**Background**

Contract warehouses and small distributors ship loads that are too heavy, too large or too unsteady for a turntable, and wrap them by hand. They need a self-propelled pallet stretch wrapper: a battery machine that drives round a standing load and winds film onto it. An equipment dealer will buy the machines. Each site's own mechanic looks after them, with parts from ordinary suppliers.

**Goals**

- Wrap from the deck of a standard pallet, 144 mm high, up to 2,200 mm above the floor.
- Take loads from 1,200 × 1,000 mm upwards, wherever they stand, without floor marks or teaching.
- Travel at 65 m/min or more on the straights.
- Draw the film out by at least 150% before it reaches the load.
- Wrap 30 loads of 12 turns each on one charge, and recharge overnight from a 230 V socket.
- Let one person move it between loads, and push it when the battery is flat.

**Constraints**

- 24 V supply; the motors are rated at 930 W together.
- Film rolls: 500 mm wide, 220 mm across, 76 mm core, 15 kg, film of 23 µm.
- It passes a door 1,400 mm wide and 2,900 mm high.
- At most 500 kg with a film roll, for goods lifts.
- At any speed it can drive, it stops before its hard parts reach a person in its path.
- Anything that descends stops when it meets a hand or foot.
- It stays upright in every corner.
- Dry indoor use on level concrete.
- 200 machines a year, at a factory cost of about 4,500 euros each.

## Design

**Following a load that can stand anywhere**

The machine has to find its own way round a load it has never seen. Distance sensors and powered steering would do it, but they add a motor, an encoder and software that a site mechanic can't repair. I let the load steer instead. The front axle turns freely on a kingpin, a spring turns it toward the load, and a 330 mm feeler wheel on an arm rolls along the pallet. The spring pulls with about 360 N (2.38 N/mm × 152 mm) on a 95 mm lever, so 34 N m. The feeler stands 346 mm ahead of the kingpin, which makes about 100 N against the load.

The wheelbase is 700 mm and the right lock 60 degrees. The turning centre then lies 700 / tan 60 = 404 mm from the centre line, just outside the inner rear wheel, and that is what lets it round a small pallet. The left lock is 40 degrees, so that the feeler stays clear of the bumper. A polyurethane sleeve takes up the last 4 degrees on the right.

I drive the rear wheels. By my estimate they carry 293 kg of the empty machine and the front wheels 107 kg, so a driven front wheel would have about a third of the grip for braking. A bought differential transaxle with a 400 W motor gives 17 N m a wheel, or 272 N at the 125 mm radius. Rolling takes about 80 N (2% of 415 kg) and the film at most 100 N, which is already 26 MPa in the thinned film. At 95 rpm the machine would travel at 75 m/min; the travel controller is to cap it at 65, for stopping, a setting that the model doesn't have yet. The transaxle's brake has a hand release, for pushing.

The carriage hangs behind the rear axle and takes about 30 kg off the front wheels. Twelve flame-cut plates, 62 kg together, lie 608 mm ahead of the axle and put 54 kg back. The 500 kg limit leaves room for that, and for a frame of plain S235 instead of aluminium.

Corners need care with the carriage up. At the drive's full speed and full lock the sideways acceleration is 1.24² / 0.404 = 3.8 m/s². With the centre of mass about 0.8 m up, that overturns with 1,260 N m against some 1,030 N m that hold the machine down. Capped at 65 m/min it would still be 960 N m, too near to rely on. So a proximity switch watches a vane on the steering plate, and beyond 30 degrees the speed is halved, which quarters the overturning moment.

**Film, low and high**

The door is 2.9 m high, so a fixed mast will pass and I need no telescope. The mast is one 4 mm sheet, folded to 150 × 200 mm and open at the rear. Two aluminium channels inside it guide four acetal sliders. The carriage with its roll is about 75 kg and hangs some 200 mm behind the sliders. Over their 240 mm spacing that is about 300 N a slider, or 0.3 MPa.

A lifting screw was the other choice. At 83 mm/s a 20 mm screw of 5 mm lead would turn at 1,000 rpm, and over two metres it whirls near 450. An 08B chain has no such limit. A 180 W motor with a 60:1 worm reducer lifts 1,100 N, against the carriage's 736 N, and a brake holds it. The stroke is 1,850 mm between blocks, with a limit switch 20 mm before each end.

The film passes two rubber-coated rollers, 60 mm across, on the same side of both, so they must turn the same way. Two gears in direct mesh would turn them against each other; hence a middle gear. With 22, 48 and 66 teeth the slow roller runs at a third of the fast one's speed, which draws the film out by 200%. The 350 W motor gives 4.7 N m at 600 rpm. Through 12 and 17 chain teeth that becomes 6.7 N m at 423 rpm, and the film leaves at up to 80 m/min, faster than the machine's 65. A sprung dancer roller swings through 30 degrees as the load's corners pass. Its cam changes the gap to an analogue sensor from 1.5 to 4.5 mm, and the board trims the motor's speed by it.

**Meeting people**

The brake gives 4 N m × 32 / 0.125 m = 1,020 N, or 2.5 m/s² for 415 kg. With 0.05 s of delay the machine stops from 65 m/min in 0.29 m. Foam packs down to perhaps a third of its depth, so it would have to stand almost half a metre out. I use a hoop of stainless spring strip, 1.5 × 105 mm, between two posts that turn. A push swings a post, its lever lets go of a switch, and the hoop folds back 310 mm and springs out again.

Under the carriage and its film roll a thin plate hangs 15 mm down on four pins. A foot or hand that lifts it opens the same stop loop, which feeds the contactor and both brakes.

**Making 200 a year**

At 4,500 euros and 200 machines there is no money for many tools. The frame, mast, carriage and boxes are laser-cut, folded and welded, and the shafts and seats are turned from bar. Only a few pieces get tools of their own: the vacuum-formed ABS hood, the extruded rail and the moulded roller coats. An injection mould for a hood almost a metre long would never pay back. The tiller's head is sintered from nylon powder, so it needs no mould. Motors, reducers, wheels, chains, bearings, batteries and switches are catalogue parts, which also suits the site mechanic.

The supply is two 12 V, 100 Ah batteries with a built-in 20 A charger. An energy chain in the mast takes two flat cables to the carriage. The mast harness runs in trunking, and the tiller's lead passes up through the hollow kingpin.

Assembly starts with the welded chassis, then the transaxle, steering, bumper and ballast. The mast is built lying down with its lift, stood in its foot, shimmed and bolted. The carriage, control box and wiring follow, then the batteries from above, the hood and the tiller. For service the hood comes off after two screws from below, with the tiller held forward, and the chains are tightened by screws at the mast's foot and by slots in the plate above the stretch motor.

**Against the brief**

- Wrap height: met at the top, to be tested at the bottom. At the limit switches the film on the roll reaches from 112 to 2,422 mm, but it narrows as it is drawn out. If its lower edge rises by more than 32 mm it misses the pallet's deck at 144 mm, and the stretch rollers must stand closer together.
- Smallest load, 1,200 × 1,000 mm: to be tested; the lock angle is chosen for it.
- Speed: to be tested. The drive gives 75 m/min, but for stopping the travel controller is to cap it at 65, which is the target itself. It must still be checked that the machine keeps up 65 on the straights, and that it stops from there within the hoop.
- Film stretch: met by the gears, 200%.
- Thirty loads a charge: to be tested. A turn is about 9.6 m, some 5.2 m of it in corners at half speed, so with 65 m/min on the straights 12 turns take 2.7 minutes. With all motors at their rated 49 A, thirty loads use 66 Ah of 100, and at such a current the batteries give less than 100.
- Overnight charge: met; 100 Ah at 20 A takes 5 hours, plus the slow finish.
- Moving by one person: met, by the tiller's switch. Pushing with the brake released: to be tested; rolling takes about 80 N, and the drag of the gears comes on top.
- Supply and power: met, 24 V and 400 + 180 + 350 = 930 W.
- Film roll: met; the core plugs are 75 mm, their flanges stand 500 mm apart, and a 220 mm roll passes the cover with 5 mm to spare.
- Door: met. The machine is 1,253 mm wide with the feeler swung furthest out, and 2,574 mm high with the carriage at its top blocks.
- Mass: met, 415 kg with a roll.
- Stopping before hard contact: missed. From the drive's full 75 m/min the machine would need about 0.37 m and the hoop gives 0.31 m, so the hoop covers the stop only up to 67 m/min at best. The travel controller therefore has to cap the speed at 65 m/min, which just meets the speed target and by my sum stops the machine in 0.29 m; with so little to spare, that stop has to be tested. The sum leaves out the hoop's travel before its switch opens, and the tyres' grip: with the carriage up, braking shifts about 1,170 N to the front, and the rear wheels then need a friction of about 0.54. Both have to be worked out first; if they use up the last 20 mm, the hoop must reach further out. The feeler, which runs outside the hoop, and the machine's rear have no contact switch at any speed. They need sprung guards with stop switches of their own, their depth worked out from the speed each way. The model that follows has neither these guards nor the changes named below, and every one of them holds up its release.
- Stopping on a hand or foot below: to be tested. The trip plate reaches out to the film roll's edge; one kept 12 mm inside the base's edge would leave up to about 60 mm of the roll uncovered. Lifted at its furthest edge, the plate tilts on its pins and moves the switch by 0.28 of the lift there. The switch opens at 1.5 mm, so after 5.4 mm at that edge, and I expect the lift to stop in another 8 mm. That makes 13.4 mm, within the plate's 15 mm.
- Upright in corners: to be tested, and it depends on the corner switch.
- Dry indoor use on level concrete: met; the frame is painted, and the tub clears the floor by 30 mm.
- Cost: not costed. Sheet steel, few tools, passive steering and catalogue drives serve it, but parts and labour have to be added up against the 4,500 euros before release.

Two weak spots remain. The stretch rollers' nips have no guard. They need a hinged one, with a switch that stops the rollers when it is opened. The lift has no fall catch: it relies on a chain whose breaking load is more than 20 times the carriage's weight. The slide needs a catch that locks it to the mast when the chain goes slack, tested with a full roll.

design.py (build123d, millimetres) builds the pieces and their assembly, and ends with product, the parts list, where each made piece names the folder of its shop programs. Its other words: bodies: what moves as one, the first standing still; joins: how the copies of a body hold; joints: a tree, each at 0 in the pose drawn; stops: copies that meet at the end of a range; couples: gears, screws, belts and cables; followers: pushed along until they touch; rolls: how it runs on the floor; springs: their two ends; cables: drawn only; order: each copy with the way it comes from, and how far; show: about six seconds of the product at work; along: threaded on before the wire is fixed; yearly: how many are made in a year; spec: the ratings, loads, sizes and flows of such a product; drives: what moves each axis; tools: tool points with their payload. Part 1 of 6:

FILE: design.py
"""Self-propelled pallet stretch wrapper. x runs to the rear, y to the machine's right; the origin is on the floor under the rear axle."""

import math
from functools import cache

from build123d import *


UP, DOWN, REAR, FRONT, RIGHT, LEFT = (0, 0, 1), (0, 0, -1), (1, 0, 0), (-1, 0, 0), (0, 1, 0), (0, -1, 0)
SIDES = (-1, 1)  # left, right
CUT = Mode.SUBTRACT


def polar(radius, angle, centre=(0, 0)):
    return (centre[0] + radius * math.cos(math.radians(angle)), centre[1] + radius * math.sin(math.radians(angle)))


def heading(start, end):
    return math.degrees(math.atan2(end[1] - start[1], end[0] - start[0]))


def pitch_radius(pitch, teeth):
    return pitch / 2 / math.sin(math.pi / teeth)


# ---- Standard sizes
PITCH = {3: 0.5, 4: 0.7, 5: 0.8, 6: 1, 8: 1.25, 10: 1.5, 12: 1.75}  # ISO 261 coarse
CLEAR = {3: 3.4, 4: 4.5, 5: 5.5, 6: 6.6, 8: 9, 10: 11, 12: 13.5}  # ISO 273 medium
HEXAGON = {6: (10, 4, 5.2), 8: (13, 5.3, 6.8), 10: (16, 6.4, 8.4), 12: (18, 7.5, 10.8)}  # across flats, bolt head, nut
CAP_HEAD = {4: 7, 5: 8.5, 6: 10, 8: 13, 10: 16}
SOCKET = {3: 2, 4: 2.5, 5: 3, 6: 4, 8: 5, 10: 6, 12: 8}
SUNK_HEAD = 2.24  # ISO 10642, times the thread
HEAVY_WASHER = (5.3, 15, 2)  # DIN 7349 M5
MOTOR_WASHER = (6.4, 17, 3)  # DIN 7349 M6
BEARING = {6001: (12, 28, 8), 6002: (15, 32, 9), 6003: (17, 35, 10), 6203: (17, 40, 12), 6204: (20, 47, 14), 6905: (25, 42, 9)}
CIRCLIP = {15: (14.3, 1), 16: (15.2, 1), 17: (16.2, 1), 20: (19, 1.2), 25: (23.9, 1.2)}  # DIN 471: groove, thickness
KEY = {15: (5, 5, 3), 20: (6, 6, 3.5), 25: (8, 7, 4)}  # DIN 6885: width, height, depth in the shaft
CHAIN_08B = (12.7, 8.51, 11.8, 17, 7.2)  # ISO 606: pitch, roller, plate height, width over pins, tooth width
CHAIN_06B = (9.525, 6.35, 8.2, 13.5, 5.3)
LEAD_IN = 0.5
PRESS, RING_GRIP, SEAT_GRIP, PIN_GRIP = 0.04, 0.02, 0.01, 0.02  # interference of a spigot or bush, of a bearing in its bore and on its shaft, of a dowel
DOG_D, DOG_L, CLINCH_D = 3.5, 2, 5.4  # the point of an ISO 4028 M5 set screw; the hole for a self-clinching M4 nut
BEND_R = {1.5: 2, 2: 2, 3: 3, 4: 5, 6: 8, 8: 10}  # inside radius by thickness

# ---- Chassis
HALF_WIDTH, WHEELBASE = 340, 700
DECK_Z, DECK_T = 272, 10
DECK_TOP = DECK_Z + DECK_T
TUB_X, TUB_L, TUB_Z, TUB_T = -335, 360, 30, 6
TUB_H, TUB_HALF, TUB_FLOOR, TUB_FRONT, TUB_REAR = DECK_Z - TUB_Z, HALF_WIDTH - TUB_T, TUB_Z + TUB_T, TUB_X - TUB_L / 2, TUB_X + TUB_L / 2
ARM_SLOT_Z, ARM_SLOT_Y, ARM_SLOT_L = (178, 222), 145, 125  # the feeler arm swings in here
SIDE_BOX_L, SIDE_BOX_W, LEFT_LID_W = 142, 90, 125
SIDE_BOX_X = TUB_FRONT - SIDE_BOX_L
SIDE_BOX_TOP = {-1: 224, 1: 178}  # the right one lies under the feeler arm
RIB_T, RIB_H, RIB_Y = 8, 70, 100
HANGER_L, HANGER_W, HANGER_T, HANGER_Y = 150, 60, 8, 242
GUARD_L, GUARD_W, GUARD_H, GUARD_T, GUARD_Z, GUARD_SCREW = 215, 410, 42, 3, 42, (130, 60)
BALLAST_L, BALLAST_W, BALLAST_T, BALLAST_N, BALLAST_AT, BALLAST_PITCH = 165, 200, 20, 6, (-608, 170), 100
BATTERY_L, BATTERY_W, BATTERY_H, BATTERY_Y, BATTERY_GAP, BATTERY_POLE = 330, 172, 210, -25, 22, (135, 55)  # 12 V 100 Ah block
STRIP_L, STRIP_W, STRIP_T, BATTERY_ROD_L = 160, 40, 6, 240  # however it is turned, the strip stays 45 mm short of the poles

# ---- Hood
HOOD_Z, HOOD_TOP, HOOD_WALL, HOOD_DRAFT, HOOD_SHOULDER = 275, 562, 3, 2, 120
HOOD_HALF, HOOD_FRONT, HOOD_REAR, HOOD_NOSE_R, HOOD_BLEND_R, HOOD_CORNER_R = 346, -862, 95, 440, 150, 40
DECK_INSET, NOTCH_GAP, NOTCH_R = 6, 2, 12
HOOD_BLOCK, HOOD_BLOCK_X, HOOD_SCREW_Y, HOOD_BLOCK_IN, GLUE_GAP = 30, (-560, -138), 328, 12, 0.2
INSERT_D, INSERT_L, DOWEL_L = 7, 12, 24

# ---- Wheels and drive axle
REAR_WHEEL_D, FRONT_WHEEL_D, WHEEL_W, WHEEL_SEAT, REAR_HUB_L = 250, 200, 50, 20, 46
AXLE_Z, FRONT_AXLE_Z = REAR_WHEEL_D / 2, FRONT_WHEEL_D / 2
AXLE_TUBE_END, AXLE_PAD, AXLE_BOLT_X, HALF_SHAFT_IN, DRIVE_MOTOR_X = 272, (-22, 25), 32, 200, -95
FRONT_TRACK_IN, FRONT_AXLE_D, WHEEL_SPACER_L = 90, 25, 20
FRONT_SEAT_Y = FRONT_TRACK_IN + 1
FRONT_HUB_END = FRONT_SEAT_Y + WHEEL_SPACER_L + 2 * BEARING[6204][2]
END_WASHER_T = 3

# ---- Steering, about the kingpin
STEER_LOCK = {-1: 40, 1: 60}  # to the left the feeler stays clear of the bumper
STEER_Z, STEER_T, STEER_NOSE, STEER_TAIL = 187, 25, -212, 115
STEER_TOP = STEER_Z + STEER_T
CHEEK_IN, CHEEK_T, CHEEK_Z, CHEEK_REAR, EAR_X, EAR_TOP, AXLE_LOBE = 34.5, 8, 98, 60, -256, 148, 30
KINGPIN_D, KINGPIN_BORE, KINGPIN_COLLAR, KINGPIN_THREAD_L, KINGPIN_NUT_H = 25, 10, 30, 15, 10.5
HOUSING_Z, HOUSING_L, HOUSING_D, HOUSING_FLANGE, HOUSING_FLANGE_T, HOUSING_PCD = 220, 90, 60, 100, 10, 80
SHIM_T, THRUST_T = 1, 4
STACK = BEARING[6905][2] + SHIM_T + THRUST_T
POST_D, POST_L, POST_SPIGOT, POST_ROOT, POST_GROOVE_W, SPRING_Z = 20, 46, 12, 14, 6, 248
SPRING_POST_AT, SPRING_ANCHOR = polar(100, 17), (95, -305)
STOP_LEVER, STOP_ANGLE, BUFFER_D, BUFFER_L = {-1: 110, 1: 200}, {-1: 180, 1: 120}, {-1: 30, 1: 80}, 30  # each lock has a post on the plate and a buffer under the deck
BUFFER_GIVE = {-1: 0, 1: 4}  # when the tiller is let go, the right buffer brakes the spring's swing over so many degrees before the lock
BUFFER_ANGLE = {s: 2 * math.degrees(math.asin((BUFFER_D[s] + POST_D) / 4 / STOP_LEVER[s])) - BUFFER_GIVE[s] for s in SIDES}
VANE_R, VANE_W, VANE_T, CORNER_ANGLE, SENSOR_GAP = 70, 20, 25, 30, 2  # steered further than this, the vane leaves its sensor and the travel speed is halved

# ---- Feeler, along its arm
ARM_END, ARM_ANGLE, ARM_W, ARM_KNEE, ARM_ROOT = (-126, 374), 128, 64, (100, 115), ((-65, 150), (STEER_NOSE, 74))
ARM_D, ARM_WALL, ARM_BEND_R, ARM_CRANK, ARM_RISE, ARM_L = 32, 4, 70, (68, 191), 60, 358
FEELER_BLOCK_D, FEELER_BLOCK_L, SPINDLE_D, SPINDLE_BORE = 45, 64, 25, 25.25
FEELER_D, FEELER_W, FEELER_HUB_Z, FEELER_DROP, SPINDLE_L = 330, 89, 5, 175, 297
FEELER_STEP, FEELER_STEPS, LOCK_HOLE, GUIDE_SLOT = 30, 2, (6, 3), (6.2, 3)  # the slot keeps the holes before the knob
TOP_KNOB_D, TOP_KNOB_H, STUD_L = 48, 56, 18

# ---- Tiller
TILLER_X, TILLER_Z, TILLER_W, TILLER_DEEP, TILLER_WALL, TILLER_CORNER = -264, 78, 50, 30, 2, 4
TILLER_STRAIGHT, TILLER_R, TILLER_BEND, TILLER_TIP, TILLER_RANGE = 267, 600, 72, 90, 60
PIVOT_X, PIVOT_Z, PIVOT_D, PIVOT_PLAY = -236, 122, 16, 0.1
LUG_T, LUG_EYE, LUG_EYE_R, LUG_TAIL_X, LUG_TAIL_R, TILLER_ANCHOR, TILLER_LEAD_Z = 8, (30, 40), 12, 76, 8, (-45, 162), 141
LUG_TAIL_Z = (STEER_Z - PIVOT_Z - LUG_TAIL_R - LUG_TAIL_X * math.sin(math.radians(TILLER_RANGE))) / math.cos(math.radians(TILLER_RANGE))
CROSS_PIN_D, TILLER_PAD, TILLER_PAD_T = 10, (40, 30), 6
STOP_BUFFER_D, STOP_BUFFER_H, STOP_DISC_T, STOP_STUD_L = 30, 20, 2, 23  # it catches the tiller when that is let go
HEAD_START, HEAD_END, HEAD_W, HEAD_CROWN_W, HEAD_H, HEAD_FLANK_R, HEAD_END_R = 8, 116, 100, 58, 46, 12, 6
HEAD_END_WALL, HEAD_PLAY, HEAD_SCREWS = 12, 0.3, (24, 64)
GRIP_D, GRIP_WALL, GRIP_R, GRIP_AT, GRIP_ANGLE, GRIP_REACH = 16, 1.5, 36, 54, 60.5, (135, 88)
ROCKER_Y, ROCKER_HOLE, ROCKER_PANEL, ROCKER_ROOM = 22, (12.9, 19.2), 2, (17, 26)  # the wall is thinned for the switch's catches
HEAD_STOP_Y, HEAD_STOP_PANEL, HEAD_STOP_WELL = -10, 4, 30  # a stop button lies flush in the head's end, and is reached from outside the orbit
HEAD_STOP_X = HEAD_END - HEAD_END_WALL + HEAD_STOP_PANEL

# ---- Bumper: a spring hoop between two posts that turn. A push from any side swings one post or both outward, and a lever lets go of its switch.
BAND_R, BAND_X, BAND_Z, BAND_H, BAND_T = 325, -972, 52, 105, 1.5
BAND_SET = 40  # it is rolled so many degrees further than it sits, and holds both levers on their switches with 0.7 N m
HOOK_BACK, HOOK_L, BAND_SCREWS = 9, 18, (20, 75)  # each end runs past its post up to the side box, and is hooked back onto the post's inner side
BAND_NOTCH_L, BAND_NOTCH_GAP = 25, 2  # the right end is cut down to pass under its upper lug
BUMPER_POST_D, BUMPER_POST_X, BUMPER_JOURNAL, BUMPER_FLAT, BUMPER_PLAY, BUMPER_RANGE = 20, -679, 16, 1.5, 0.3, 30
BUMPER_POST_TOP = {-1: 212, 1: 166}
BUMPER_Y, BUMPER_GAP = BAND_R - BAND_T - BUMPER_POST_D / 2, SIDE_BOX_X - BUMPER_POST_X
HOOK_R = (BUMPER_POST_D - BUMPER_FLAT) / 2
HOOK_IN = BAND_R - 2 * (HOOK_R + BAND_T)
LEVER_T, LEVER_HUB, LEVER_L, LEVER_HEEL, LEVER_ARM, LEVER_PIN_D = 10, 28, 62, 8, 38, 5
BUMPER_LUG_R, BUMPER_LUG_FOOT, LUG_STOP_D, LUG_STOP_ARM = 17, (-10, 24), 8, 30
BUSH_SEAT, BUSH_FLANGE = 2, 1  # plain bushes: diameter over the bore, flange thickness
BRACKET_T, BRACKET_W, BRACKET_FOOT, BRACKET_ARM, SWITCH_REACH = 4, 36, 40, 60, 44
PLUNGER_D, PLUNGER_TIP, PLUNGER_STROKE, LEVER_PRESS, STRIKER_PRESS = 7, 17, 4.5, 2, 3
LEVER_HALF = BUMPER_GAP - PLUNGER_TIP + LEVER_PRESS
LUG_STOP_AT = polar(LUG_STOP_ARM, 90 + BUMPER_RANGE + math.degrees(math.asin((LEVER_HALF + LUG_STOP_D / 2) / LUG_STOP_ARM)))
LEVER_Z = {side: top - LEVER_T for side, top in BUMPER_POST_TOP.items()}
UPPER_LUG_Z = {side: z - BUSH_FLANGE - LUG_T for side, z in LEVER_Z.items()}
BUMPER_SWITCH_AT = {side: (side * (BUMPER_Y - LEVER_ARM), z + LEVER_T / 2) for side, z in LEVER_Z.items()}
BUMPER_LEAD_DROP = 5  # the switches' leads pass the tub's wall this much lower, clear of the lids
BUMPER_LEADS_AT = [(y, z - BUMPER_LEAD_DROP) for y, z in BUMPER_SWITCH_AT.values()]

# ---- Mast, heights from the deck
MAST_FRONT, MAST_REAR, MAST_HALF, MAST_T, MAST_R, MAST_L, MAST_OPEN = -35, 115, 100, 4, 8, 2284, 64
MAST_IN, MAST_FRONT_IN, MAST_REAR_IN = MAST_HALF - MAST_T, MAST_FRONT + MAST_T, MAST_REAR - MAST_T
FOOT_T, FOOT_H, FOOT_REAR, FOOT_ROUND, FOOT_PLAY = 8, 360, 119, 100, 1.5
FOOT_HALF = MAST_HALF + FOOT_PLAY + FOOT_T
MAST_BOLTS = [(x, h) for x in (-3, 39) for h in (45, 155)]
PAD_T, PAD_EDGE, MAST_FLOOR_H, MAST_FLOOR_T, MAST_BAY, TIE_H, TIE_SCREW_Y = 10, 18, 10, 10, 57, 20, 12
HARNESS_IN, LIFT_LEAD_IN, BOX_LEADS_IN = (10, 215), (5, 1935), ((72, 1255), (-45, 1243))  # two in the right wall, two in the front
TRUNK_X, TRUNK_W, TRUNK_WALL, TRUNKS = 10, 30, 1, ((310, 900), (1310, 580))  # trunking on both side walls: height, length
DRAG_T, DRAG_W, DRAG_L, DRAG_END_L, DRAG_END_T, DRAG_SCREWS, DRAG_FIXED_H, DRAG_SLIDE_Z = 12, 36, 1230, 40, 2, (8, 22), 1200, 85  # the energy chain and its end brackets
MAST_COVER_W, MAST_COVER_LIP, MAST_COVER_R, MAST_COVER_TAB, SKIN_T = 65, 41, 10, 40, 1.5  # its lips reach in on both sides of the chain
RAIL_H, RAIL_DEEP, RAIL_WEB, RAIL_EDGE, RAIL_PLAY, SIDE_PLAY, RAIL_SCREW_Y, RAIL_SCREWS = 4, 26, 6, 2, 0.4, 0.5, 75, 6
RAIL_HOLE = 8.5  # each rail shifts 1.7 mm either way, and is set to a gauge bar before its screws are tightened
LIMIT_BLOCK_L, LIMIT_BLOCK_T, LIMIT_BLOCK_W, LIMIT_SCREW_PITCH = 30, 25, 16, 16
SLIDE_X, SLIDE_T, SLIDE_HALF, SLIDE_L, SLIDE_LOW, STROKE = 60, 10, 60, 300, 40, 1850
SLIDER_T, SLIDER_W, SLIDER_L, SLIDER_SCREW_Y, SLIDER_SCREW_PITCH = 30, 46, 60, 48, 30
SLIDE_POST_Y, SLIDE_POST_Z, SLIDE_POST_W, SLIDE_POST_H = 50, (95, 205), 20, 60
STRIKER_Z, STRIKER_T, STRIKER_FLAT, STRIKER_RISE, STRIKER_RAMP, LIFT_SWITCH_X = 200, 10, 30, 6, 30, 30
RUN_OUT = 20  # from each limit switch to its blocks; the lift stops in 8 mm
CLAMP_DEEP, CLAMP_W, CLAMP_H, CLAMP_SCREW_Y, CLAMP_TOOTH, FEED_Y = 25, 45, 50, 15.5, (4, 8.4), 42
SLIDE_FACE = SLIDE_X + SLIDE_T
SLIDER_OUT = MAST_OPEN + RAIL_DEEP - RAIL_WEB - SIDE_PLAY
LIMIT_H = (SLIDE_LOW - LIMIT_BLOCK_L / 2, SLIDE_LOW + STROKE + SLIDE_L + LIMIT_BLOCK_L / 2)
RAIL_SCREW_H = [LIMIT_H[0] + k * (LIMIT_H[1] - LIMIT_H[0]) / (RAIL_SCREWS - 1) for k in range(1, RAIL_SCREWS - 1)]
LIMIT_SCREW_H = [h + s * LIMIT_SCREW_PITCH / 2 for h in LIMIT_H for s in SIDES]
RAIL_L = sum(LIMIT_H) - 2 * RAIL_H
LIFT_X, LIFT_H, LIFT_TEETH, LIFT_LINKS = 23.5, 2188, 15, 342
LIFT_SPAN = (LIFT_LINKS - LIFT_TEETH) / 2 * CHAIN_08B[0]
IDLER_H = LIFT_H - LIFT_SPAN
REDUCER_SPIGOT, REDUCER_PCD, REDUCER_AXIS, REDUCER_SLEEVE, WORM_OFFSET = 70, 95, 80, (34, 126), 50  # size 50 worm reducer, FA flange
REDUCER_PLATE, REDUCER_PLATE_T, REDUCER_PLATE_SCREWS = (-25, 95, 2098, 2278), 10, ((45, 2110), (85, 2110), (-10, 2266), (85, 2266))
REDUCER_Y = MAST_HALF + REDUCER_PLATE_T
LIFT_MOTOR_D, LIFT_MOTOR_END = 90, -283
HEAD_PLATE_Y, HEAD_PLATE_T, HEAD_PLATE_L, LIFT_HUB_Y, LIFT_SHAFT_D = -32, 10, 144, 24, 30
LIFT_KEYS = ((20, 10, 22), (25, 190, 60))  # shaft, y, length
IDLER_SEAT_H, IDLER_SEAT_T, IDLER_SEAT_Y, IDLER_SEAT_W, TENSION_SCREWS = 40, 8, (-22, 48), 60, ((0, 4), (0, 34))

# ---- Control box, heights from the deck
BOX_H, BOX_TALL, BOX_R = 1193, 405, 8
BOX_RIGHT, BOX_LEFT, BOX_NOSE, BOX_FACE = 92, -76, -185, 120
BOX_PLAN = [(MAST_FRONT, BOX_RIGHT), (BOX_NOSE, BOX_RIGHT), (BOX_NOSE, BOX_LEFT + BOX_FACE), (BOX_NOSE + BOX_FACE, BOX_LEFT), (MAST_FRONT, BOX_LEFT)]
BUTTON_HOLE, BUTTON_PITCH, STOP_BUTTON = 22.5, (90, 120), (-130, 45)  # IEC 60947-5-1 22 mm
BACK_T, BACK_FLANGE, BACK_LEFT, BACK_TOP, BACK_RELIEF, BOX_SCREW_X = 2, 28, -70, 392, 6, -53
BACK_SCREWS = [(y, BOX_H + h) for y in (-50, 70) for h in (25, 377)]
BOX_SIDE_SCREWS, BOX_FLOOR_SCREWS = (70, 335), (-30, 50)
SERVICE_LOOP = (100, 380)  # the buttons' leads turn at these heights, so that the shell is plugged up at arm's length
SOUND_SLOT, SOUND_SLOTS_AT = (45, 5, 10), (-95, 35)  # length, width, pitch, in the floor under the buzzer
BOARD_L, BOARD_W, BOARD_T, BOARD_INSET, BOARD_AT, STANDOFF_L, STANDOFF_D = 140, 80, 1.6, 5, (40, 200), 8, 4.2
BUTTON_PLUGS = [(x, y) for x in (42, 29, -28) for y in (33, -33)]
HARNESS_PLUG, STOP_PLUG, LIMIT_PLUGS, PLUG_H = (-57, 0), (62, 0), [(-44, -19), (-33, -19)], 10
BOARD_HOLES = [(i * (BOARD_L / 2 - BOARD_INSET), j * (BOARD_W / 2 - BOARD_INSET)) for i in SIDES for j in SIDES]

# ---- Carriage, heights from its underside
CARRIAGE_Z, CARRIAGE_H, SLIDE_ON_CARRIAGE = 1250, 662, 262
LIFTED = CARRIAGE_Z + SLIDE_ON_CARRIAGE - DECK_TOP - SLIDE_LOW
CARRIAGE_X, CARRIAGE_REAR, CARRIAGE_LEFT, CARRIAGE_RIGHT = 135, 415, -200, 100
BACK_PLATE_T, BASE_T, BASE_CORNER, TOP_Z, TOP_T = 10, 12, 35, 606, 10
TOP_FACE = TOP_Z + TOP_T
COVER_Z, COVER_R, COVER_SEAM, COVER_SCREWS = 607, 12, 375, ((-130, 40), (190, 340))
COVER_NOTCH, COVER_NOTCH_X, OIL_HOLE, OIL_HOLE_AT = (8, 9), (190, 375), 5, (370, 20)
PLATE_LUG, PLATE_LUG_L, PLATE_LUG_Y, WINDOW = 20, 30, (-15, 78), (120, 60, 290)
PLATE_LUGS = [(CARRIAGE_X + PLATE_LUG / 2, y) for y in PLATE_LUG_Y]
SLOW_AT, FAST_AT, DANCER_AT = (360, 28), (360, -76), (362, -176)
STRETCH_SPAN, STRETCH_ANGLE, STRETCH_LINKS = 140, 173.5, 44
STRETCH_MOTOR_AT = polar(STRETCH_SPAN, STRETCH_ANGLE, FAST_AT)
TAKE_UP, TAKE_UP_SLOT = 6, 8  # the motor shifts so far in slots of this width, to tension its chain
IDLERS_AT = [(338, 80 - 104 * k) for k in range(3)]
TIE_ROD_AT, TIE_ROD_D, CARRIAGE_POST_AT, CARRIAGE_POST = (218, -187), 12, (377, -138), 16
TRIP_T, TRIP_GAP, TRIP_INSET, TRIP_PLUNGER_D, TRIP_STROKE = 2, 15, 2, 6, 18  # the plate under the carriage that a foot or hand lifts
TRIP_SWITCH_AT, TRIP_PINS, TRIP_PIN_D, TRIP_PIN_HEAD = (285, 42), ((308, -138), (160, -50), (215, 190), (390, 110)), 10, (16, 3)
ROLL_AT, ROLL_D, ROLL_L, CORE_D, ROLL_LOBE = (265, 215), 220, 500, 76, 60  # film roll on a 76 mm core
SEAT_D, SEAT_H, SEAT_SPIGOT, SEAT_PCD = 62, 16, 34, 51
ROLLER_D, ROLLER_TUBE, ROLLER_WALL, ROLLER_CAP, ROLLER_SHOULDER, ROLLER_PLAY = 60, 50, 3, 3, 22, 0.5
ROLLER_BORE, ROLLER_PLUG = 45, 20  # the journals' press fit
ROLLER_Z = BASE_T + SEAT_H + ROLLER_CAP
ROLLER_L = TOP_Z + BASE_T - 2 * ROLLER_Z
IDLER_D, IDLER_WALL, IDLER_SHAFT_D = 32, 3, 15
MODULE, BACKLASH, FAST_TEETH, MIDDLE_TEETH, SLOW_TEETH, GEAR_W, GEAR_BORE = 1.5, 0.15, 22, 48, 66, 18, 15  # the film is drawn out by 200%: two lengths are added to each one
MIDDLE_FACE, MIDDLE_HUB = 16, 50  # its teeth pass under the roller sprocket's hub
GEAR_Z, STRETCH_CHAIN_Z, MOTOR_TEETH, ROLLER_TEETH, STRETCH_KEY_L = TOP_FACE + 2, 650, 12, 17, 28
HUB_TOP = STRETCH_CHAIN_Z + CHAIN_06B[4] / 2
TO_FAST, TO_SLOW, ROLLER_PITCH = MODULE * (MIDDLE_TEETH + FAST_TEETH) / 2, MODULE * (MIDDLE_TEETH + SLOW_TEETH) / 2, math.dist(FAST_AT, SLOW_AT)
MIDDLE_AT = polar(TO_FAST, 90 + math.degrees(math.acos((TO_FAST**2 + ROLLER_PITCH**2 - TO_SLOW**2) / (2 * TO_FAST * ROLLER_PITCH))), FAST_AT)
STRETCH_MOTOR_D, STRETCH_MOTOR_L, STRETCH_SPIGOT, STRETCH_PCD, TERMINAL_BOX = 135, 276, 50, 90, (60, 118, -210, -134)
DANCER_ARM, DANCER_ANGLE, DANCER_RANGE, DANCER_ARM_T, DANCER_ARM_W, DANCER_PIVOT_D, DANCER_PLAY = 50, -48, 30, 10, 24, 12, 0.4
DANCER_ROLLER_AT = polar(DANCER_ARM, DANCER_ANGLE, DANCER_AT)
DANCER_Z = (BASE_T + BUSH_FLANGE, TOP_Z - BUSH_FLANGE - DANCER_PLAY - DANCER_ARM_T)
CAM_R, CAM_OFFSET, CAM_T, CAM_LEVER, CAM_LEVER_W, CAM_LEVER_T, CAM_ANGLE, CAM_STOP_R, SMALL_PIN = 18, 6, 20, 42, 14, 10, 150, 30, 6
CAM_STOP_ANGLE = math.degrees(math.asin((CAM_LEVER_W + SMALL_PIN) / 2 / CAM_STOP_R))
CAM_STOPS = [polar(CAM_STOP_R, a, DANCER_AT) for a in (CAM_ANGLE - CAM_STOP_ANGLE, CAM_ANGLE + DANCER_RANGE + CAM_STOP_ANGLE)]
DANCER_ANCHOR, DANCER_SPRING_Z, PIN_NECK, PIN_RIDGE = (305, -90), 637, 2.2, 0.07
SENSOR_ANGLE, SENSOR_FACE, SENSOR_Z, HOLDER_R, HOLDER_T, HOLDER_W, HOLDER_H, HOLDER_SCREW = 70, 20.5, 15, 50, 12, 40, 30, 15  # a gap of 1.5 to 4.5 mm to the cam
CAM_Z = TOP_FACE + SENSOR_Z - CAM_T / 2
PHOTOCELL_X, PHOTOCELL_Z, PHOTOCELL_Y, PHOTOCELL_SCREWS = 277, 636, 82, ((-17, 58), (17, 58), (0, 30))
JUNCTION_AT, JUNCTION_PITCH, JUNCTION_W, JUNCTION_H, FEED_AT, MOTOR_LEAD_AT = (207, 40), 70, 24, 38, (162, FEED_Y), (220, -155)
CLIP_BORE, CLIP_T, CLIP_W, CLIP_REACH, CLIP_X, CLIPPED_Y = 4, 1, 10, 10, (265, 385), -20  # two clips hold the dancer sensor's lead clear of the gears
SPACER_FLATS, SPACER_L, SPACER_STUD_L, SPACER_THREAD_L = 7, 30, 8, 10
SPACERS_AT = [(x, CLIPPED_Y - s * CLIP_REACH) for x, s in zip(CLIP_X, SIDES)]
CLIPPED_Z = TOP_FACE + SPACER_L + CLIP_T + CLIP_BORE / 2
COVER_LOOP_X, COVER_LOOP_Y, COVER_LOOP_Z = (142, 236), (22, 90), TOP_FACE + 4
ROLL_SHAFT_D, ROLL_SHAFT_L, ROLL_FLAT, ROLL_THRUST_T, RING_D, RING_FLANGE, RING_PLUG, DISC_D, DISC_T, BRAKE_SPRING_L = 20, 553, 2, 10, 90, 10, 40, 88, 3, 25
CORE_PLAY = 1  # the nylon rings swell in damp air, and still leave the core by hand
ROLL_Z = BASE_T + ROLL_THRUST_T + RING_FLANGE
BRAKE_Z = ROLL_Z + ROLL_L + RING_FLANGE

# ---- Electrics under the hood
WIRING_X, WIRING_Y, WIRING_W, WIRING_T, UNIT_PITCH, UNIT_FOOT = (-505, 40), 245, 130, 6, 112, 3
WIRING_TOP = DECK_TOP + WIRING_T
FUSE_X, CONTACTOR_X, RISER_X, TERMINALS_X, DRIVES_X = -468, -415, -355, -295, (-215, -125, -35)
FUSE_H, CONTACTOR_H, TERMINALS_H, DRIVE_H = 35, 60, 35, 48
CONTROL_FUSE_AT, CONTROL_FUSE_PITCH, CONTROL_FUSE_H, EARTH_AT, EARTH_LUG_L = (RISER_X, 198), 44, 22, (-280, 310), 18
WIRING_SCREWS = [(x, WIRING_Y + s * 45) for x in (WIRING_X[0] + 10, WIRING_X[1] - 12) for s in SIDES]
CHARGER_AT, CHARGER_L, CHARGER_H, DRIVER_HOLE = (-280, 238), 190, 60, 14
ISOLATOR_AT, ISOLATOR_D, INLET_AT, INLET_HOLE, PANEL_PITCH = (-240, 195), 44, (-330, 145), (28, 20), (64, 40)  # the inlet is an IEC 60320 C14
MOTOR_LEAD_HOLE, LEFT_LEAD_HOLE, SIGNALS_AT = (DRIVE_MOTOR_X, 145), (-390, BUMPER_SWITCH_AT[-1][0]), (-135, -30)
TILLER_BUSH, SMALL_BUSH, LARGE_BUSH = 10, 24, 40

# ---- Springs: wire, outside, active coils, free length
STEERING_SPRING = (4.5, 44, 28, 201)  # 35 N m straight ahead, 18 at 40 degrees to the right, 9 at full lock
TILLER_SPRING, DANCER_SPRING, BRAKE_SPRING = (3.2, 22, 34, 148), (1.6, 11, 28, 64.5), (2.5, 27, 3, 42)


# ---- Features
def at(point, way=UP, across=None):
    """A place whose z axis points that way."""
    return Plane(origin=point, x_dir=across, z_dir=way).location


def where(place, *point):
    return tuple((place * Location(point)).position)


def pointing(place, way=UP):
    return tuple(Vector(where(place, *way)) - place.position)


def level(z):
    return Plane.XY.offset(z)


def side_view(y):
    """Sketch plane with x and z; it extrudes toward -y."""
    return Plane.XZ.offset(-y)


def end_view(x):
    """Sketch plane with y and z; it extrudes toward +x."""
    return Plane.YZ.offset(x)


def outline(corners, plane=Plane.XY):
    """A sketch through corners (u, v) or (u, v, radius)."""
    with BuildSketch(plane) as sketch:
        Polygon(*[c[:2] for c in corners], align=None)
        for u, v, radius in (c for c in corners if len(c) > 2 and c[2]):
            fillet(sketch.vertices().sort_by_distance((u, v, 0))[0], radius)
    return sketch.sketch


def rectangle(u0, u1, v0, v1, radius=0):
    return [(u0, v0, radius), (u1, v0, radius), (u1, v1, radius), (u0, v1, radius)]


def plate(corners, thickness, plane=Plane.XY, mode=Mode.ADD):
    extrude(outline(corners, plane), thickness, dir=plane.z_dir, mode=mode)


def folded(path, thickness, radius=None):
    """The section of a sheet that lies on the left of the path and is bent at its corners."""
    radius, points = radius or BEND_R[thickness], [Vector(*p) for p in path]
    ways = [(b - a).normalized() for a, b in zip(points, points[1:])]
    near, far = [], []
    for point, before, after in zip(points, [ways[0], *ways], [*ways, ways[-1]]):
        turn = before.cross(after).Z
        across = Vector(0, 0, 1).cross(before + after) * (thickness / (1 + before.dot(after)))
        radii = (0, 0) if abs(turn) < 1e-9 else (radius + thickness, radius) if turn > 0 else (radius, radius + thickness)
        near.append((point.X, point.Y, radii[0]))
        far.append((point.X + across.X, point.Y + across.Y, radii[1]))
    return near + far[::-1]


def block(x0, x1, y0, y1, z0, z1, mode=Mode.ADD):
    with Locations(((x0 + x1) / 2, (y0 + y1) / 2, (z0 + z1) / 2)):
        Box(abs(x1 - x0), abs(y1 - y0), abs(z1 - z0), mode=mode)


def rods(d, spots, way, length, mode=Mode.ADD):
    with Locations(*[at(spot, way) for spot in spots]):
        Cylinder(d / 2, length, align=(Align.CENTER, Align.CENTER, Align.MIN), mode=mode)


def holes(d, spots, way, depth):
    rods(d, spots, way, depth, CUT)


def cones(d0, d1, spots, way, start, length):
    with Locations(*[at(Vector(spot) + Vector(way) * start, way) for spot in spots]):
        Cone(d0 / 2, d1 / 2, length, align=(Align.CENTER, Align.CENTER, Align.MIN), mode=CUT)


def blind(d, spots, way, depth):
    """Drilled holes that end in a 118 degree point."""
    holes(d, spots, way, depth)
    cones(d, 0, spots, way, depth, d / 2 / math.tan(math.radians(59)))


def tapped(d, spots, way, depth):
    """Blind threads, drilled three pitches deeper."""
    blind(d - PITCH[d], spots, way, depth + 3 * PITCH[d])
    holes(d, spots, way, depth)


def sunk(d, spots, way, depth):
    """Clearance holes for ISO 10642 screws."""
    holes(CLEAR[d], spots, way, depth)
    cones(SUNK_HEAD * d, CLEAR[d], spots, way, 0, (SUNK_HEAD * d - CLEAR[d]) / 2)


def on(z, spots):
    return [(x, y, z) for x, y in spots]


def ring_of(count, pcd, centre=(0, 0), first=45):
    return [polar(pcd / 2, first + k * 360 / count, centre) for k in range(count)]


def turned(points, mode=Mode.ADD):
    """Revolves about z the profile through (diameter, z) or (diameter, z, chamfer)."""
    spots, corners = [Vector(p[0] / 2, p[1]) for p in points], []
    for k, point in enumerate(points):
        beside = (spots[k - 1], spots[(k + 1) % len(spots)]) if len(point) > 2 else ()
        corners += [spots[k] + (other - spots[k]).normalized() * point[2] for other in beside] or [spots[k]]
    revolve(outline([(c.X, c.Y) for c in corners], Plane.XZ), Axis.Z, mode=mode)


def sleeve(bore, d, z0, z1):
    turned([(bore, z0), (d, z0), (d, z1), (bore, z1)])


def clip_groove(d, z, way=1):
    """Profile points of a DIN 471 groove whose loaded piece ends at z, with the clip that way from it."""
    groove, thickness = CIRCLIP[round(d)]
    z0, z1 = sorted((z, z + way * (thickness + 0.1)))
    return [(d, z0), (groove, z0), (groove, z1), (d, z1)]


def studded(d, z, length):
    """Profile points of a threaded end that rises from a shoulder at z, with its relief."""
    root, pitch = d - 2.5, 1.5
    return [(root, z), (root, z + 2 * pitch + 1), (d, z + 2 * pitch + 1), (d, z + length, 1.2), (0, z + length)]


def slot(length, width, plane, depth, mode=CUT):
    with BuildSketch(plane) as sketch:
        SlotOverall(length, width)
    extrude(sketch.sketch, depth, dir=plane.z_dir, mode=mode)


def key_place(d, z):
    """The floor of a keyway on the +x side of a shaft along z."""
    return Plane((d / 2 - KEY[d][2], 0, z), x_dir=UP, z_dir=REAR)


def keyway(d, z, length, mode=CUT):
    slot(length, KEY[d][0], key_place(d, z), KEY[d][1], mode)


def keyway_reach(d):
    return d / 2 - KEY[d][2] + KEY[d][1] + 0.3


def keyed_bore(d, z0, z1):
    holes(d, [(0, 0, z0)], UP, z1 - z0)
    block(0, keyway_reach(d), -KEY[d][0] / 2, KEY[d][0] / 2, z0, z1, CUT)


def hexagon(flats, z, height, mode=Mode.ADD):
    plate([polar(flats / math.sqrt(3), 60 * k) for k in range(6)], height, level(z), mode)


def hull(first, first_r, second, second_r, plane=Plane.XY):
    """A sketch of two circles and the tangents between them."""
    along, open_by = heading(first, second), math.degrees(math.acos((first_r - second_r) / math.dist(first, second)))
    a, b = ([polar(r, along + s * open_by, c) for s in SIDES] for c, r in ((first, first_r), (second, second_r)))
    with BuildSketch(plane) as sketch:
        with BuildLine():
            Line(a[0], b[0])
            ThreePointArc(b[0], polar(second_r, along, second), b[1])
            Line(b[1], a[1])
            ThreePointArc(a[1], polar(first_r, along + 180, first), a[0])
        make_face()
    return sketch.sketch


def bent_tube(corners, radius, d, wall):
    with BuildLine() as path:
        FilletPolyline(*corners, radius=radius)
    with BuildSketch(Plane(corners[0], z_dir=Vector(corners[1]) - Vector(corners[0]))) as ring:
        Circle(d / 2)
        Circle(d / 2 - wall, mode=CUT)
    sweep(ring.sketch, path.line)


def gear_teeth(teeth, width):
    """Involute spur teeth, 20 degrees, one of them centred on +x."""
    pitch = MODULE * teeth / 2
    base, tip, root = pitch * math.cos(math.radians(20)), pitch + MODULE, pitch - 1.25 * MODULE
    roll = lambda r: math.tan(math.acos(base / r)) - math.acos(base / r)
    half = lambda r: math.degrees((math.pi * MODULE - 2 * BACKLASH) / 4 / pitch + roll(pitch) - roll(max(r, base)))
    radii = [root + (tip - root) * k / 6 for k in range(7)]
    with BuildSketch() as sketch:
        with BuildLine():
            for middle in (k * 360 / teeth for k in range(teeth)):
                rise, fall = ([polar(r, middle + s * half(r)) for r in radii] for s in SIDES)
                Spline(*rise)
                RadiusArc(rise[-1], fall[-1], -tip)
                Spline(*fall[::-1])
                RadiusArc(fall[0], polar(root, middle + 360 / teeth - half(root)), -root)
        make_face()
    extrude(sketch.sketch, width, dir=UP)


def sprocket_tip(chain, teeth):
    return pitch_radius(chain[0], teeth) + 0.3 * chain[1]


def sprocket_teeth(chain, teeth):
    """A toothed disc about z = 0."""
    rods(2 * sprocket_tip(chain, teeth), [(0, 0, -chain[4] / 2)], UP, chain[4])
    holes(chain[1] + 0.2, on(-chain[4] / 2, ring_of(teeth, 2 * pitch_radius(chain[0], teeth), first=0)), UP, chain[4])


def chain_loop(chain, first_teeth, second_teeth, span):
    def band(radius, width, mode):
        extrude(hull((0, 0), radius(first_teeth), (span, 0), radius(second_teeth)), width / 2, both=True, mode=mode)

    band(lambda n: pitch_radius(chain[0], n) + chain[2] / 2, chain[3], Mode.ADD)
    band(lambda n: pitch_radius(chain[0], n) - chain[2] / 2, chain[3], CUT)
    band(lambda n: sprocket_tip(chain, n) + 0.05, chain[4] + 0.4, CUT)


# ---- Frames of the links, and places that several pieces share
STEER = Location((-WHEELBASE, 0, 0))
ARM = STEER * Location((*ARM_END, STEER_Z + STEER_T / 2), (0, 0, ARM_ANGLE))
FEELER = ARM * Location((ARM_L, 0, ARM_RISE - FEELER_DROP), (0, 0, 90))
TILLER = STEER * Location((TILLER_X, 0, TILLER_Z))
MAST = Location((0, 0, DECK_TOP))
BOX = MAST * Location((0, 0, BOX_H))
CARRIAGE = Location((0, 0, CARRIAGE_Z))
SLIDE = CARRIAGE * Location((0, 0, SLIDE_ON_CARRIAGE))
LIFT = MAST * at((LIFT_X, 0, LIFT_H), RIGHT, REAR)
IDLER = MAST * at((LIFT_X, 0, IDLER_H), RIGHT, REAR)


def on_tiller(angle):
    """The point of the tiller's centre line that far round its curve."""
    x, z = polar(TILLER_R, 180 - angle, (TILLER_R, TILLER_STRAIGHT))
    return Vector(x, 0, z)


HEAD_ON_TILLER = Location(on_tiller(TILLER_BEND), (0, TILLER_BEND - 90, 0))
HEAD = TILLER * HEAD_ON_TILLER
GRIP_ROOT = Vector(where(HEAD_ON_TILLER, GRIP_AT, 0, 0))
GRIP_CHORD = GRIP_ROOT - on_tiller(GRIP_ANGLE)
PLATE_STOPS_AT = [polar(STOP_LEVER[s], STOP_ANGLE[s]) for s in SIDES]
BUFFERS_AT = [polar(STOP_LEVER[s], STOP_ANGLE[s] - s * (STEER_LOCK[s] + BUFFER_ANGLE[s]), (-WHEELBASE, 0)) for s in SIDES]
CORNER_SENSOR_AT = (-WHEELBASE - VANE_R, 0)
DECK_ANCHOR_AT = (SPRING_ANCHOR[0] - WHEELBASE, SPRING_ANCHOR[1])
HOUSING_SCREWS = ring_of(4, HOUSING_PCD, (-WHEELBASE, 0))
BALLAST_BOLTS = [(BALLAST_AT[0], s * BALLAST_AT[1] + k * BALLAST_PITCH / 2) for s in SIDES for k in SIDES]
HOOD_PINS, HOOD_SCREWS = ([(x, s * HOOD_SCREW_Y) for s in SIDES] for x in HOOD_BLOCK_X)
UNIT_SCREWS = [*[(x, WIRING_Y + s * UNIT_PITCH / 2) for x in (FUSE_X, CONTACTOR_X, TERMINALS_X, *DRIVES_X) for s in SIDES],
               *[(CONTROL_FUSE_AT[0] + s * CONTROL_FUSE_PITCH / 2, CONTROL_FUSE_AT[1]) for s in SIDES]]
CHARGER_SCREWS = [(CHARGER_AT[0] + i * (CHARGER_L / 2 - 20), CHARGER_AT[1] + j * UNIT_PITCH / 2) for i in SIDES for j in SIDES]
ISOLATOR_SCREWS, INLET_SCREWS = ([(x + s * pitch / 2, z) for s in SIDES] for (x, z), pitch in zip((ISOLATOR_AT, INLET_AT), PANEL_PITCH))
REDUCER_SCREWS = ring_of(4, REDUCER_PCD, (LIFT_X, LIFT_H))
HEAD_SEAT_SCREWS = ring_of(3, SEAT_PCD, (LIFT_X, LIFT_H), 90)
DRAG_FIXINGS = [(FEED_Y, DRAG_FIXED_H + h) for h in DRAG_SCREWS]
COVER_SCREW_H = (TIE_H / 2, MAST_L - TIE_H / 2)
SLIDER_Z = (SLIDER_L / 2, SLIDE_L - SLIDER_L / 2)
SLIDER_SCREWS = [(s * SLIDER_SCREW_Y, z + k * SLIDER_SCREW_PITCH / 2) for s in SIDES for z in SLIDER_Z for k in SIDES]
SLIDE_POSTS = [(s * SLIDE_POST_Y, z) for s in SIDES for z in SLIDE_POST_Z]
FEED_Z = SLIDE_ON_CARRIAGE + SLIDE_L / 2
FACE_NORMAL = Vector(-1, -1, 0).normalized()
BUTTONS = [Vector(BOX_NOSE + BOX_FACE / 2, BOX_LEFT + BOX_FACE / 2, BOX_TALL / 2 - j * BUTTON_PITCH[1]) + Vector(1, -1, 0).normalized() * (i * BUTTON_PITCH[0] / 2) for j in (-1, 0, 1) for i in SIDES]
BOARD = at((MAST_FRONT - STANDOFF_L, *BOARD_AT), FRONT, UP)
SEAT_SCREWS = [spot for centre in (FAST_AT, SLOW_AT) for spot in ring_of(3, SEAT_PCD, centre, 0)]
STRETCH_SCREWS = ring_of(4, STRETCH_PCD, STRETCH_MOTOR_AT)
HOLDER = at((*polar(HOLDER_R, SENSOR_ANGLE, DANCER_AT), TOP_FACE), UP, (*polar(1, SENSOR_ANGLE), 0))
HOLDER_SCREWS = [where(HOLDER, 0, s * HOLDER_SCREW, 0)[:2] for s in SIDES]
JUNCTION_SCREWS, SIGNAL_SCREWS = ([(x, y + s * JUNCTION_PITCH / 2) for s in SIDES] for x, y in (JUNCTION_AT, SIGNALS_AT))
UPPER_SCREWS = [*IDLERS_AT, TIE_ROD_AT, CARRIAGE_POST_AT, *PLATE_LUGS]
TOP_MIDDLE = TOP_Z + TOP_T / 2
SKIRT_SCREWS = [((CARRIAGE_REAR, y, TOP_MIDDLE), REAR) for y in COVER_SCREWS[0]] + [((x, CARRIAGE_RIGHT, TOP_MIDDLE), RIGHT) for x in COVER_SCREWS[1]]
LID_Z = CARRIAGE_H - SKIN_T
LID_SCREWS = [(PHOTOCELL_X + x, y) for x, y in PHOTOCELL_SCREWS]


def between(spring, first, second, pin_d, pin_way):
    """The place and length of a tension spring whose hooks lie round two pins."""
    way, beyond = (Vector(second) - Vector(first)).normalized(), (pin_d + spring[0]) / 2
    return at(Vector(first) - way * beyond, way, Vector(pin_way).cross(way)), math.dist(first, second) + 2 * beyond


STEERING_HOOKS = ((*DECK_ANCHOR_AT, SPRING_Z), where(STEER, *SPRING_POST_AT, SPRING_Z))
TILLER_HOOKS = (where(STEER, TILLER_ANCHOR[0], 0, TILLER_ANCHOR[1]), where(STEER, PIVOT_X + LUG_EYE[0], 0, PIVOT_Z + LUG_EYE[1]))
DANCER_HOOKS = (where(CARRIAGE, *DANCER_ANCHOR, DANCER_SPRING_Z), where(CARRIAGE, *polar(CAM_LEVER, CAM_ANGLE, DANCER_AT), DANCER_SPRING_Z))
STEERING_FIT = between(STEERING_SPRING, *STEERING_HOOKS, POST_ROOT, UP)
TILLER_FIT = between(TILLER_SPRING, *TILLER_HOOKS, CROSS_PIN_D, pointing(STEER, RIGHT))
DANCER_FIT = between(DANCER_SPRING, *DANCER_HOOKS, SMALL_PIN - PIN_NECK, UP)


# ---- Chassis
def make_tub():
    half = TUB_L / 2
    with BuildPart() as part:
        plate(folded([(-half, TUB_H), (-half, 0), (half, 0), (half, TUB_H)], TUB_T), 2 * TUB_HALF, side_view(TUB_HALF))
        block(-half, 0, ARM_SLOT_Y, TUB_HALF, ARM_SLOT_Z[0] - TUB_Z, ARM_SLOT_Z[1] - TUB_Z, CUT)
        holes(SMALL_BUSH, [(-half, y, z - TUB_Z) for y, z in BUMPER_LEADS_AT], REAR, TUB_T)
        holes(6, [(half, s * GUARD_SCREW[0], GUARD_SCREW[1] - TUB_Z) for s in SIDES], FRONT, TUB_T)
        holes(12.2, [(0, BATTERY_Y, 0)], UP, TUB_T)
        holes(5, [(EARTH_AT[0] - TUB_X, EARTH_AT[1], 0)], UP, TUB_T)
        holes(4, [(x - TUB_X, y, 0) for x, y in CHARGER_SCREWS], UP, TUB_T)
    return part.part


def make_left_side():
    with BuildPart() as part:
        plate(rectangle(-TUB_L / 2, TUB_L / 2, 0, TUB_H), TUB_T)
    return part.part


def make_right_side():
    local = lambda x, z: (x - TUB_X, z - TUB_Z, 0)
    with BuildPart() as part:
        plate(rectangle(-TUB_L / 2, TUB_L / 2, 0, TUB_H), TUB_T)
        plate(rectangle(-TUB_L, ARM_SLOT_L - TUB_L / 2, ARM_SLOT_Z[0] - TUB_Z, ARM_SLOT_Z[1] - TUB_Z, 6), TUB_T, mode=CUT)
        holes(ISOLATOR_D + 1, [local(*ISOLATOR_AT)], UP, TUB_T)
        with Locations(local(*INLET_AT)):
            Box(*INLET_HOLE, 2 * TUB_T, mode=CUT)
        holes(4, [local(*spot) for spot in ISOLATOR_SCREWS], UP, TUB_T)
        holes(3, [local(*spot) for spot in INLET_SCREWS], UP, TUB_T)
    return part.part


def hood_plan(inset):
    nose, blend, half, rear = HOOD_NOSE_R - inset, HOOD_BLEND_R - inset, HOOD_HALF - inset, HOOD_REAR - inset
    centre = (HOOD_FRONT + HOOD_NOSE_R, 0)
    angle = 180 - math.degrees(math.asin((half - blend) / (nose - blend)))
    start = polar(nose - blend, angle, centre)[0]
    with BuildSketch() as sketch:
        with BuildLine():
            Polyline((start, -half), (rear, -half), (rear, half), (start, half))
            RadiusArc((start, half), polar(nose, angle, centre), -blend)
            ThreePointArc(polar(nose, angle, centre), polar(nose, 180, centre), polar(nose, -angle, centre))
            RadiusArc(polar(nose, -angle, centre), (start, -half), -blend)
        make_face()
    return sketch.sketch

def make_deck():
    opening = BATTERY_W + BATTERY_GAP / 2 + 5
    with BuildPart() as part:
        extrude(hood_plan(DECK_INSET), DECK_T, dir=UP)
        fillet(part.edges().filter_by(Axis.Z).group_by(Axis.X)[-1], HOOD_CORNER_R - DECK_INSET)
        block(0, FOOT_REAR + 2, -FOOT_HALF, FOOT_HALF, 0, DECK_T)
        plate(rectangle(TUB_X - BATTERY_L / 2 - 4, TUB_X + BATTERY_L / 2 + 4, BATTERY_Y - opening, BATTERY_Y + opening, 8), DECK_T, mode=CUT)
        for d, spots in ((HOUSING_D + 0.4, [(-WHEELBASE, 0)]), (70, [(LIFT_X, sum(y for _, y in TENSION_SCREWS) / 2)]), (LARGE_BUSH + 1, [(RISER_X, WIRING_Y)]), (SMALL_BUSH, [MOTOR_LEAD_HOLE, LEFT_LEAD_HOLE]),
                         (POST_SPIGOT + 0.2, [DECK_ANCHOR_AT, *BUFFERS_AT]), (CLEAR[6], HOOD_SCREWS), (SMALL_PIN - PIN_GRIP, HOOD_PINS), (DRIVER_HOLE, [*CHARGER_SCREWS, EARTH_AT]),
                         (12, [CORNER_SENSOR_AT]), (10, BALLAST_BOLTS), (8, HOUSING_SCREWS), (6, WIRING_SCREWS), (4, SIGNAL_SCREWS)):
            holes(d, on(0, spots), UP, DECK_T)
    return part.part


def make_rib():
    length = FOOT_REAR - TUB_REAR
    with BuildPart() as part:
        plate([(0, 0), (0, -RIB_H), (length - 2 * RIB_H, -RIB_H, 20), (length, -RIB_H / 3, 4), (length, 0)], RIB_T)
    return part.part


def make_hanger():
    half, drop = HANGER_L / 2, DECK_Z - AXLE_Z - AXLE_PAD[1]
    with BuildPart() as part:
        plate(folded([(-half, drop), (-half, 0), (half, 0), (half, drop)], HANGER_T), HANGER_W, side_view(HANGER_W / 2))
        holes(8, [(s * AXLE_BOLT_X, 0, 0) for s in SIDES], UP, HANGER_T)
    return part.part


def make_mast_foot():
    front = MAST_FRONT - FOOT_T
    with BuildPart() as part:
        plate(folded([(FOOT_REAR, FOOT_HALF), (front, FOOT_HALF), (front, -FOOT_HALF), (FOOT_REAR, -FOOT_HALF)], FOOT_T), FOOT_H)
        fillet(part.edges().filter_by(Axis.Y).group_by(Axis.X)[-1].group_by(Axis.Z)[-1], FOOT_ROUND)
        holes(CLEAR[10], [(x, -FOOT_HALF, h) for x, h in MAST_BOLTS], RIGHT, 2 * FOOT_HALF)
        holes(LARGE_BUSH, [(HARNESS_IN[0], FOOT_HALF, HARNESS_IN[1])], LEFT, FOOT_T)
    return part.part


def side_box(side):
    """About its outer front corner."""
    path, (y, z) = [(0, -side * SIDE_BOX_W), (0, 0), (SIDE_BOX_L, 0)][::-side], BUMPER_SWITCH_AT[side]
    with BuildPart() as part:
        plate(folded(path, TUB_T), SIDE_BOX_TOP[side] - TUB_T - TUB_Z)
        holes(12.5, [(0, y - side * HALF_WIDTH, z - TUB_Z)], REAR, TUB_T)
    return part.part


def make_left_box():
    return side_box(-1)


def make_right_box():
    return side_box(1)


def box_lid(width):
    with BuildPart() as part:
        plate([(0, 0, BEND_R[TUB_T] + TUB_T), (SIDE_BOX_L, 0), (SIDE_BOX_L, width), (0, width, 4)], TUB_T)
    return part.part


def make_left_lid():
    return box_lid(LEFT_LID_W)


def make_right_lid():
    return box_lid(SIDE_BOX_W)


def make_switch_bracket():
    with BuildPart() as part:
        plate(folded([(BRACKET_ARM, 0), (0, 0), (0, -BRACKET_FOOT)], BRACKET_T), BRACKET_W, side_view(BRACKET_W / 2))
        holes(12.5, [(SWITCH_REACH, 0, 0)], DOWN, BRACKET_T)
    return part.part


def make_motor_guard():
    with BuildPart() as part:
        plate(folded([(0, GUARD_H), (0, 0), (GUARD_L, 0)], GUARD_T), GUARD_W, side_view(GUARD_W / 2))
        holes(CLEAR[6], [(0, s * GUARD_SCREW[0], GUARD_SCREW[1] - GUARD_Z) for s in SIDES], REAR, GUARD_T)
    return part.part


def make_ballast():
    with BuildPart() as part:
        plate(rectangle(-BALLAST_L / 2, BALLAST_L / 2, -BALLAST_W / 2, BALLAST_W / 2, 10), BALLAST_T)
        holes(CLEAR[10], [(0, s * BALLAST_PITCH / 2, 0) for s in SIDES], UP, BALLAST_T)
    return part.part


def make_battery_strip():
    with BuildPart() as part:
        plate(rectangle(-STRIP_W / 2, STRIP_W / 2, -STRIP_L / 2, STRIP_L / 2, 8), STRIP_T)
        holes(CLEAR[12], [(0, 0, 0)], UP, STRIP_T)
    return part.part


def make_wiring_plate():
    with BuildPart() as part:
        plate(rectangle(*WIRING_X, -WIRING_W / 2, WIRING_W / 2, 6), WIRING_T)
        for d, spots in ((4, UNIT_SCREWS), (CLEAR[6], WIRING_SCREWS), (LARGE_BUSH, [(RISER_X, WIRING_Y)])):
            holes(d, [(x, y - WIRING_Y, 0) for x, y in spots], UP, WIRING_T)
    return part.part


@cache
def hood_body(inset):
    """The hood's skin, or with its wall as the inset the room under it."""
    with BuildPart() as part:
        extrude(hood_plan(inset), HOOD_TOP - HOOD_Z - inset, dir=UP, taper=HOOD_DRAFT)
        fillet(part.edges().group_by(Axis.Z)[-1], HOOD_SHOULDER - inset)
        corners = [e for e in part.edges() if e.center().X > 0 and abs(e.center().Y) > HOOD_HALF - HOOD_SHOULDER and e.bounding_box().size.Z > HOOD_SHOULDER / 2]
        fillet(corners, HOOD_CORNER_R - inset)
    return part.part


NOTCH_X, NOTCH_HALF = MAST_FRONT - FOOT_T - NOTCH_GAP, round(FOOT_HALF + NOTCH_GAP)


def make_hood():
    with BuildPart() as part:
        add(hood_body(0))
        add(hood_body(HOOD_WALL), mode=CUT)
        plate(rectangle(NOTCH_X, 2 * HOOD_REAR, -NOTCH_HALF, NOTCH_HALF, NOTCH_R), HOOD_TOP, mode=CUT)
    return part.part


HOOD_SLOPE = math.tan(math.radians(HOOD_DRAFT))
HOOD_BLOCK_OUT = HOOD_HALF - HOOD_WALL - GLUE_GAP - (DECK_TOP - HOOD_Z) * HOOD_SLOPE - HOOD_SCREW_Y


def make_hood_block():
    with BuildPart() as part:
        plate([(-HOOD_BLOCK_IN, 0), (HOOD_BLOCK_OUT, 0), (HOOD_BLOCK_OUT - HOOD_BLOCK * HOOD_SLOPE, HOOD_BLOCK), (-HOOD_BLOCK_IN, HOOD_BLOCK)], HOOD_BLOCK, end_view(-HOOD_BLOCK / 2))
        blind(INSERT_D, [(0, 0, 0)], UP, INSERT_L + 3)
    return part.part


# ---- Steering and feeler
def make_steering_housing():
    seat, flange = BEARING[6905][1] - RING_GRIP, DECK_TOP - HOUSING_Z
    with BuildPart() as part:
        turned([(seat, 0, LEAD_IN), (HOUSING_D, 0, 1), (HOUSING_D, flange), (HOUSING_FLANGE, flange, LEAD_IN), (HOUSING_FLANGE, flange + HOUSING_FLANGE_T, LEAD_IN), (HOUSING_D, flange + HOUSING_FLANGE_T),
                (HOUSING_D, HOUSING_L, 1), (seat, HOUSING_L, LEAD_IN), (seat, HOUSING_L - STACK), (KINGPIN_D + 3, HOUSING_L - STACK), (KINGPIN_D + 3, STACK), (seat, STACK)])
        holes(CLEAR[8], on(flange, ring_of(4, HOUSING_PCD)), UP, HOUSING_FLANGE_T)
    return part.part


KINGPIN_SEAT = (HOUSING_Z - STEER_TOP, HOUSING_Z + HOUSING_L - STEER_TOP)
KINGPIN_END = KINGPIN_SEAT[1] + KINGPIN_THREAD_L


def make_kingpin():
    """Thread M25 x 1.5 for the bearing nut."""
    with BuildPart() as part:
        turned([(KINGPIN_BORE, -STEER_T, LEAD_IN), (KINGPIN_D - 0.3, -STEER_T, 1), (KINGPIN_D - 0.3, 0), (KINGPIN_COLLAR, 0), (KINGPIN_COLLAR, KINGPIN_SEAT[0]), (KINGPIN_D, KINGPIN_SEAT[0]),
                (KINGPIN_D, KINGPIN_END, 1), (KINGPIN_BORE, KINGPIN_END, LEAD_IN)])
    return part.part


def make_steering_plate():
    front, rear = (polar(ARM_W / 2, ARM_ANGLE - s * 90, ARM_END) for s in SIDES)
    flank = CHEEK_IN + CHEEK_T
    with BuildPart() as part:
        plate([(STEER_NOSE, -CHEEK_IN), (STEER_TAIL, -CHEEK_IN, 20), (STEER_TAIL, flank, 20), (ARM_ROOT[0][0], flank, 15), (*ARM_ROOT[0], 40), (*polar(-ARM_KNEE[1], ARM_ANGLE, rear), 15),
               rear, front, (*polar(-ARM_KNEE[0], ARM_ANGLE, front), 5), (*ARM_ROOT[1], 20)], STEER_T)
        holes(KINGPIN_D, [(0, 0, 0)], UP, STEER_T)
        blind(POST_SPIGOT + 0.2, on(STEER_T, [SPRING_POST_AT, *PLATE_STOPS_AT]), DOWN, DECK_T + 2)
        tapped(8, [(STEER_NOSE, 0, STEER_T / 2)], REAR, 24)
    return part.part


def make_corner_vane():
    """A piece of a ring about the kingpin."""
    with BuildPart() as part:
        revolve(outline(rectangle(VANE_R - VANE_W / 2, VANE_R + VANE_W / 2, 0, VANE_T), Plane.XZ), Axis.Z, 2 * CORNER_ANGLE)
    return part.part
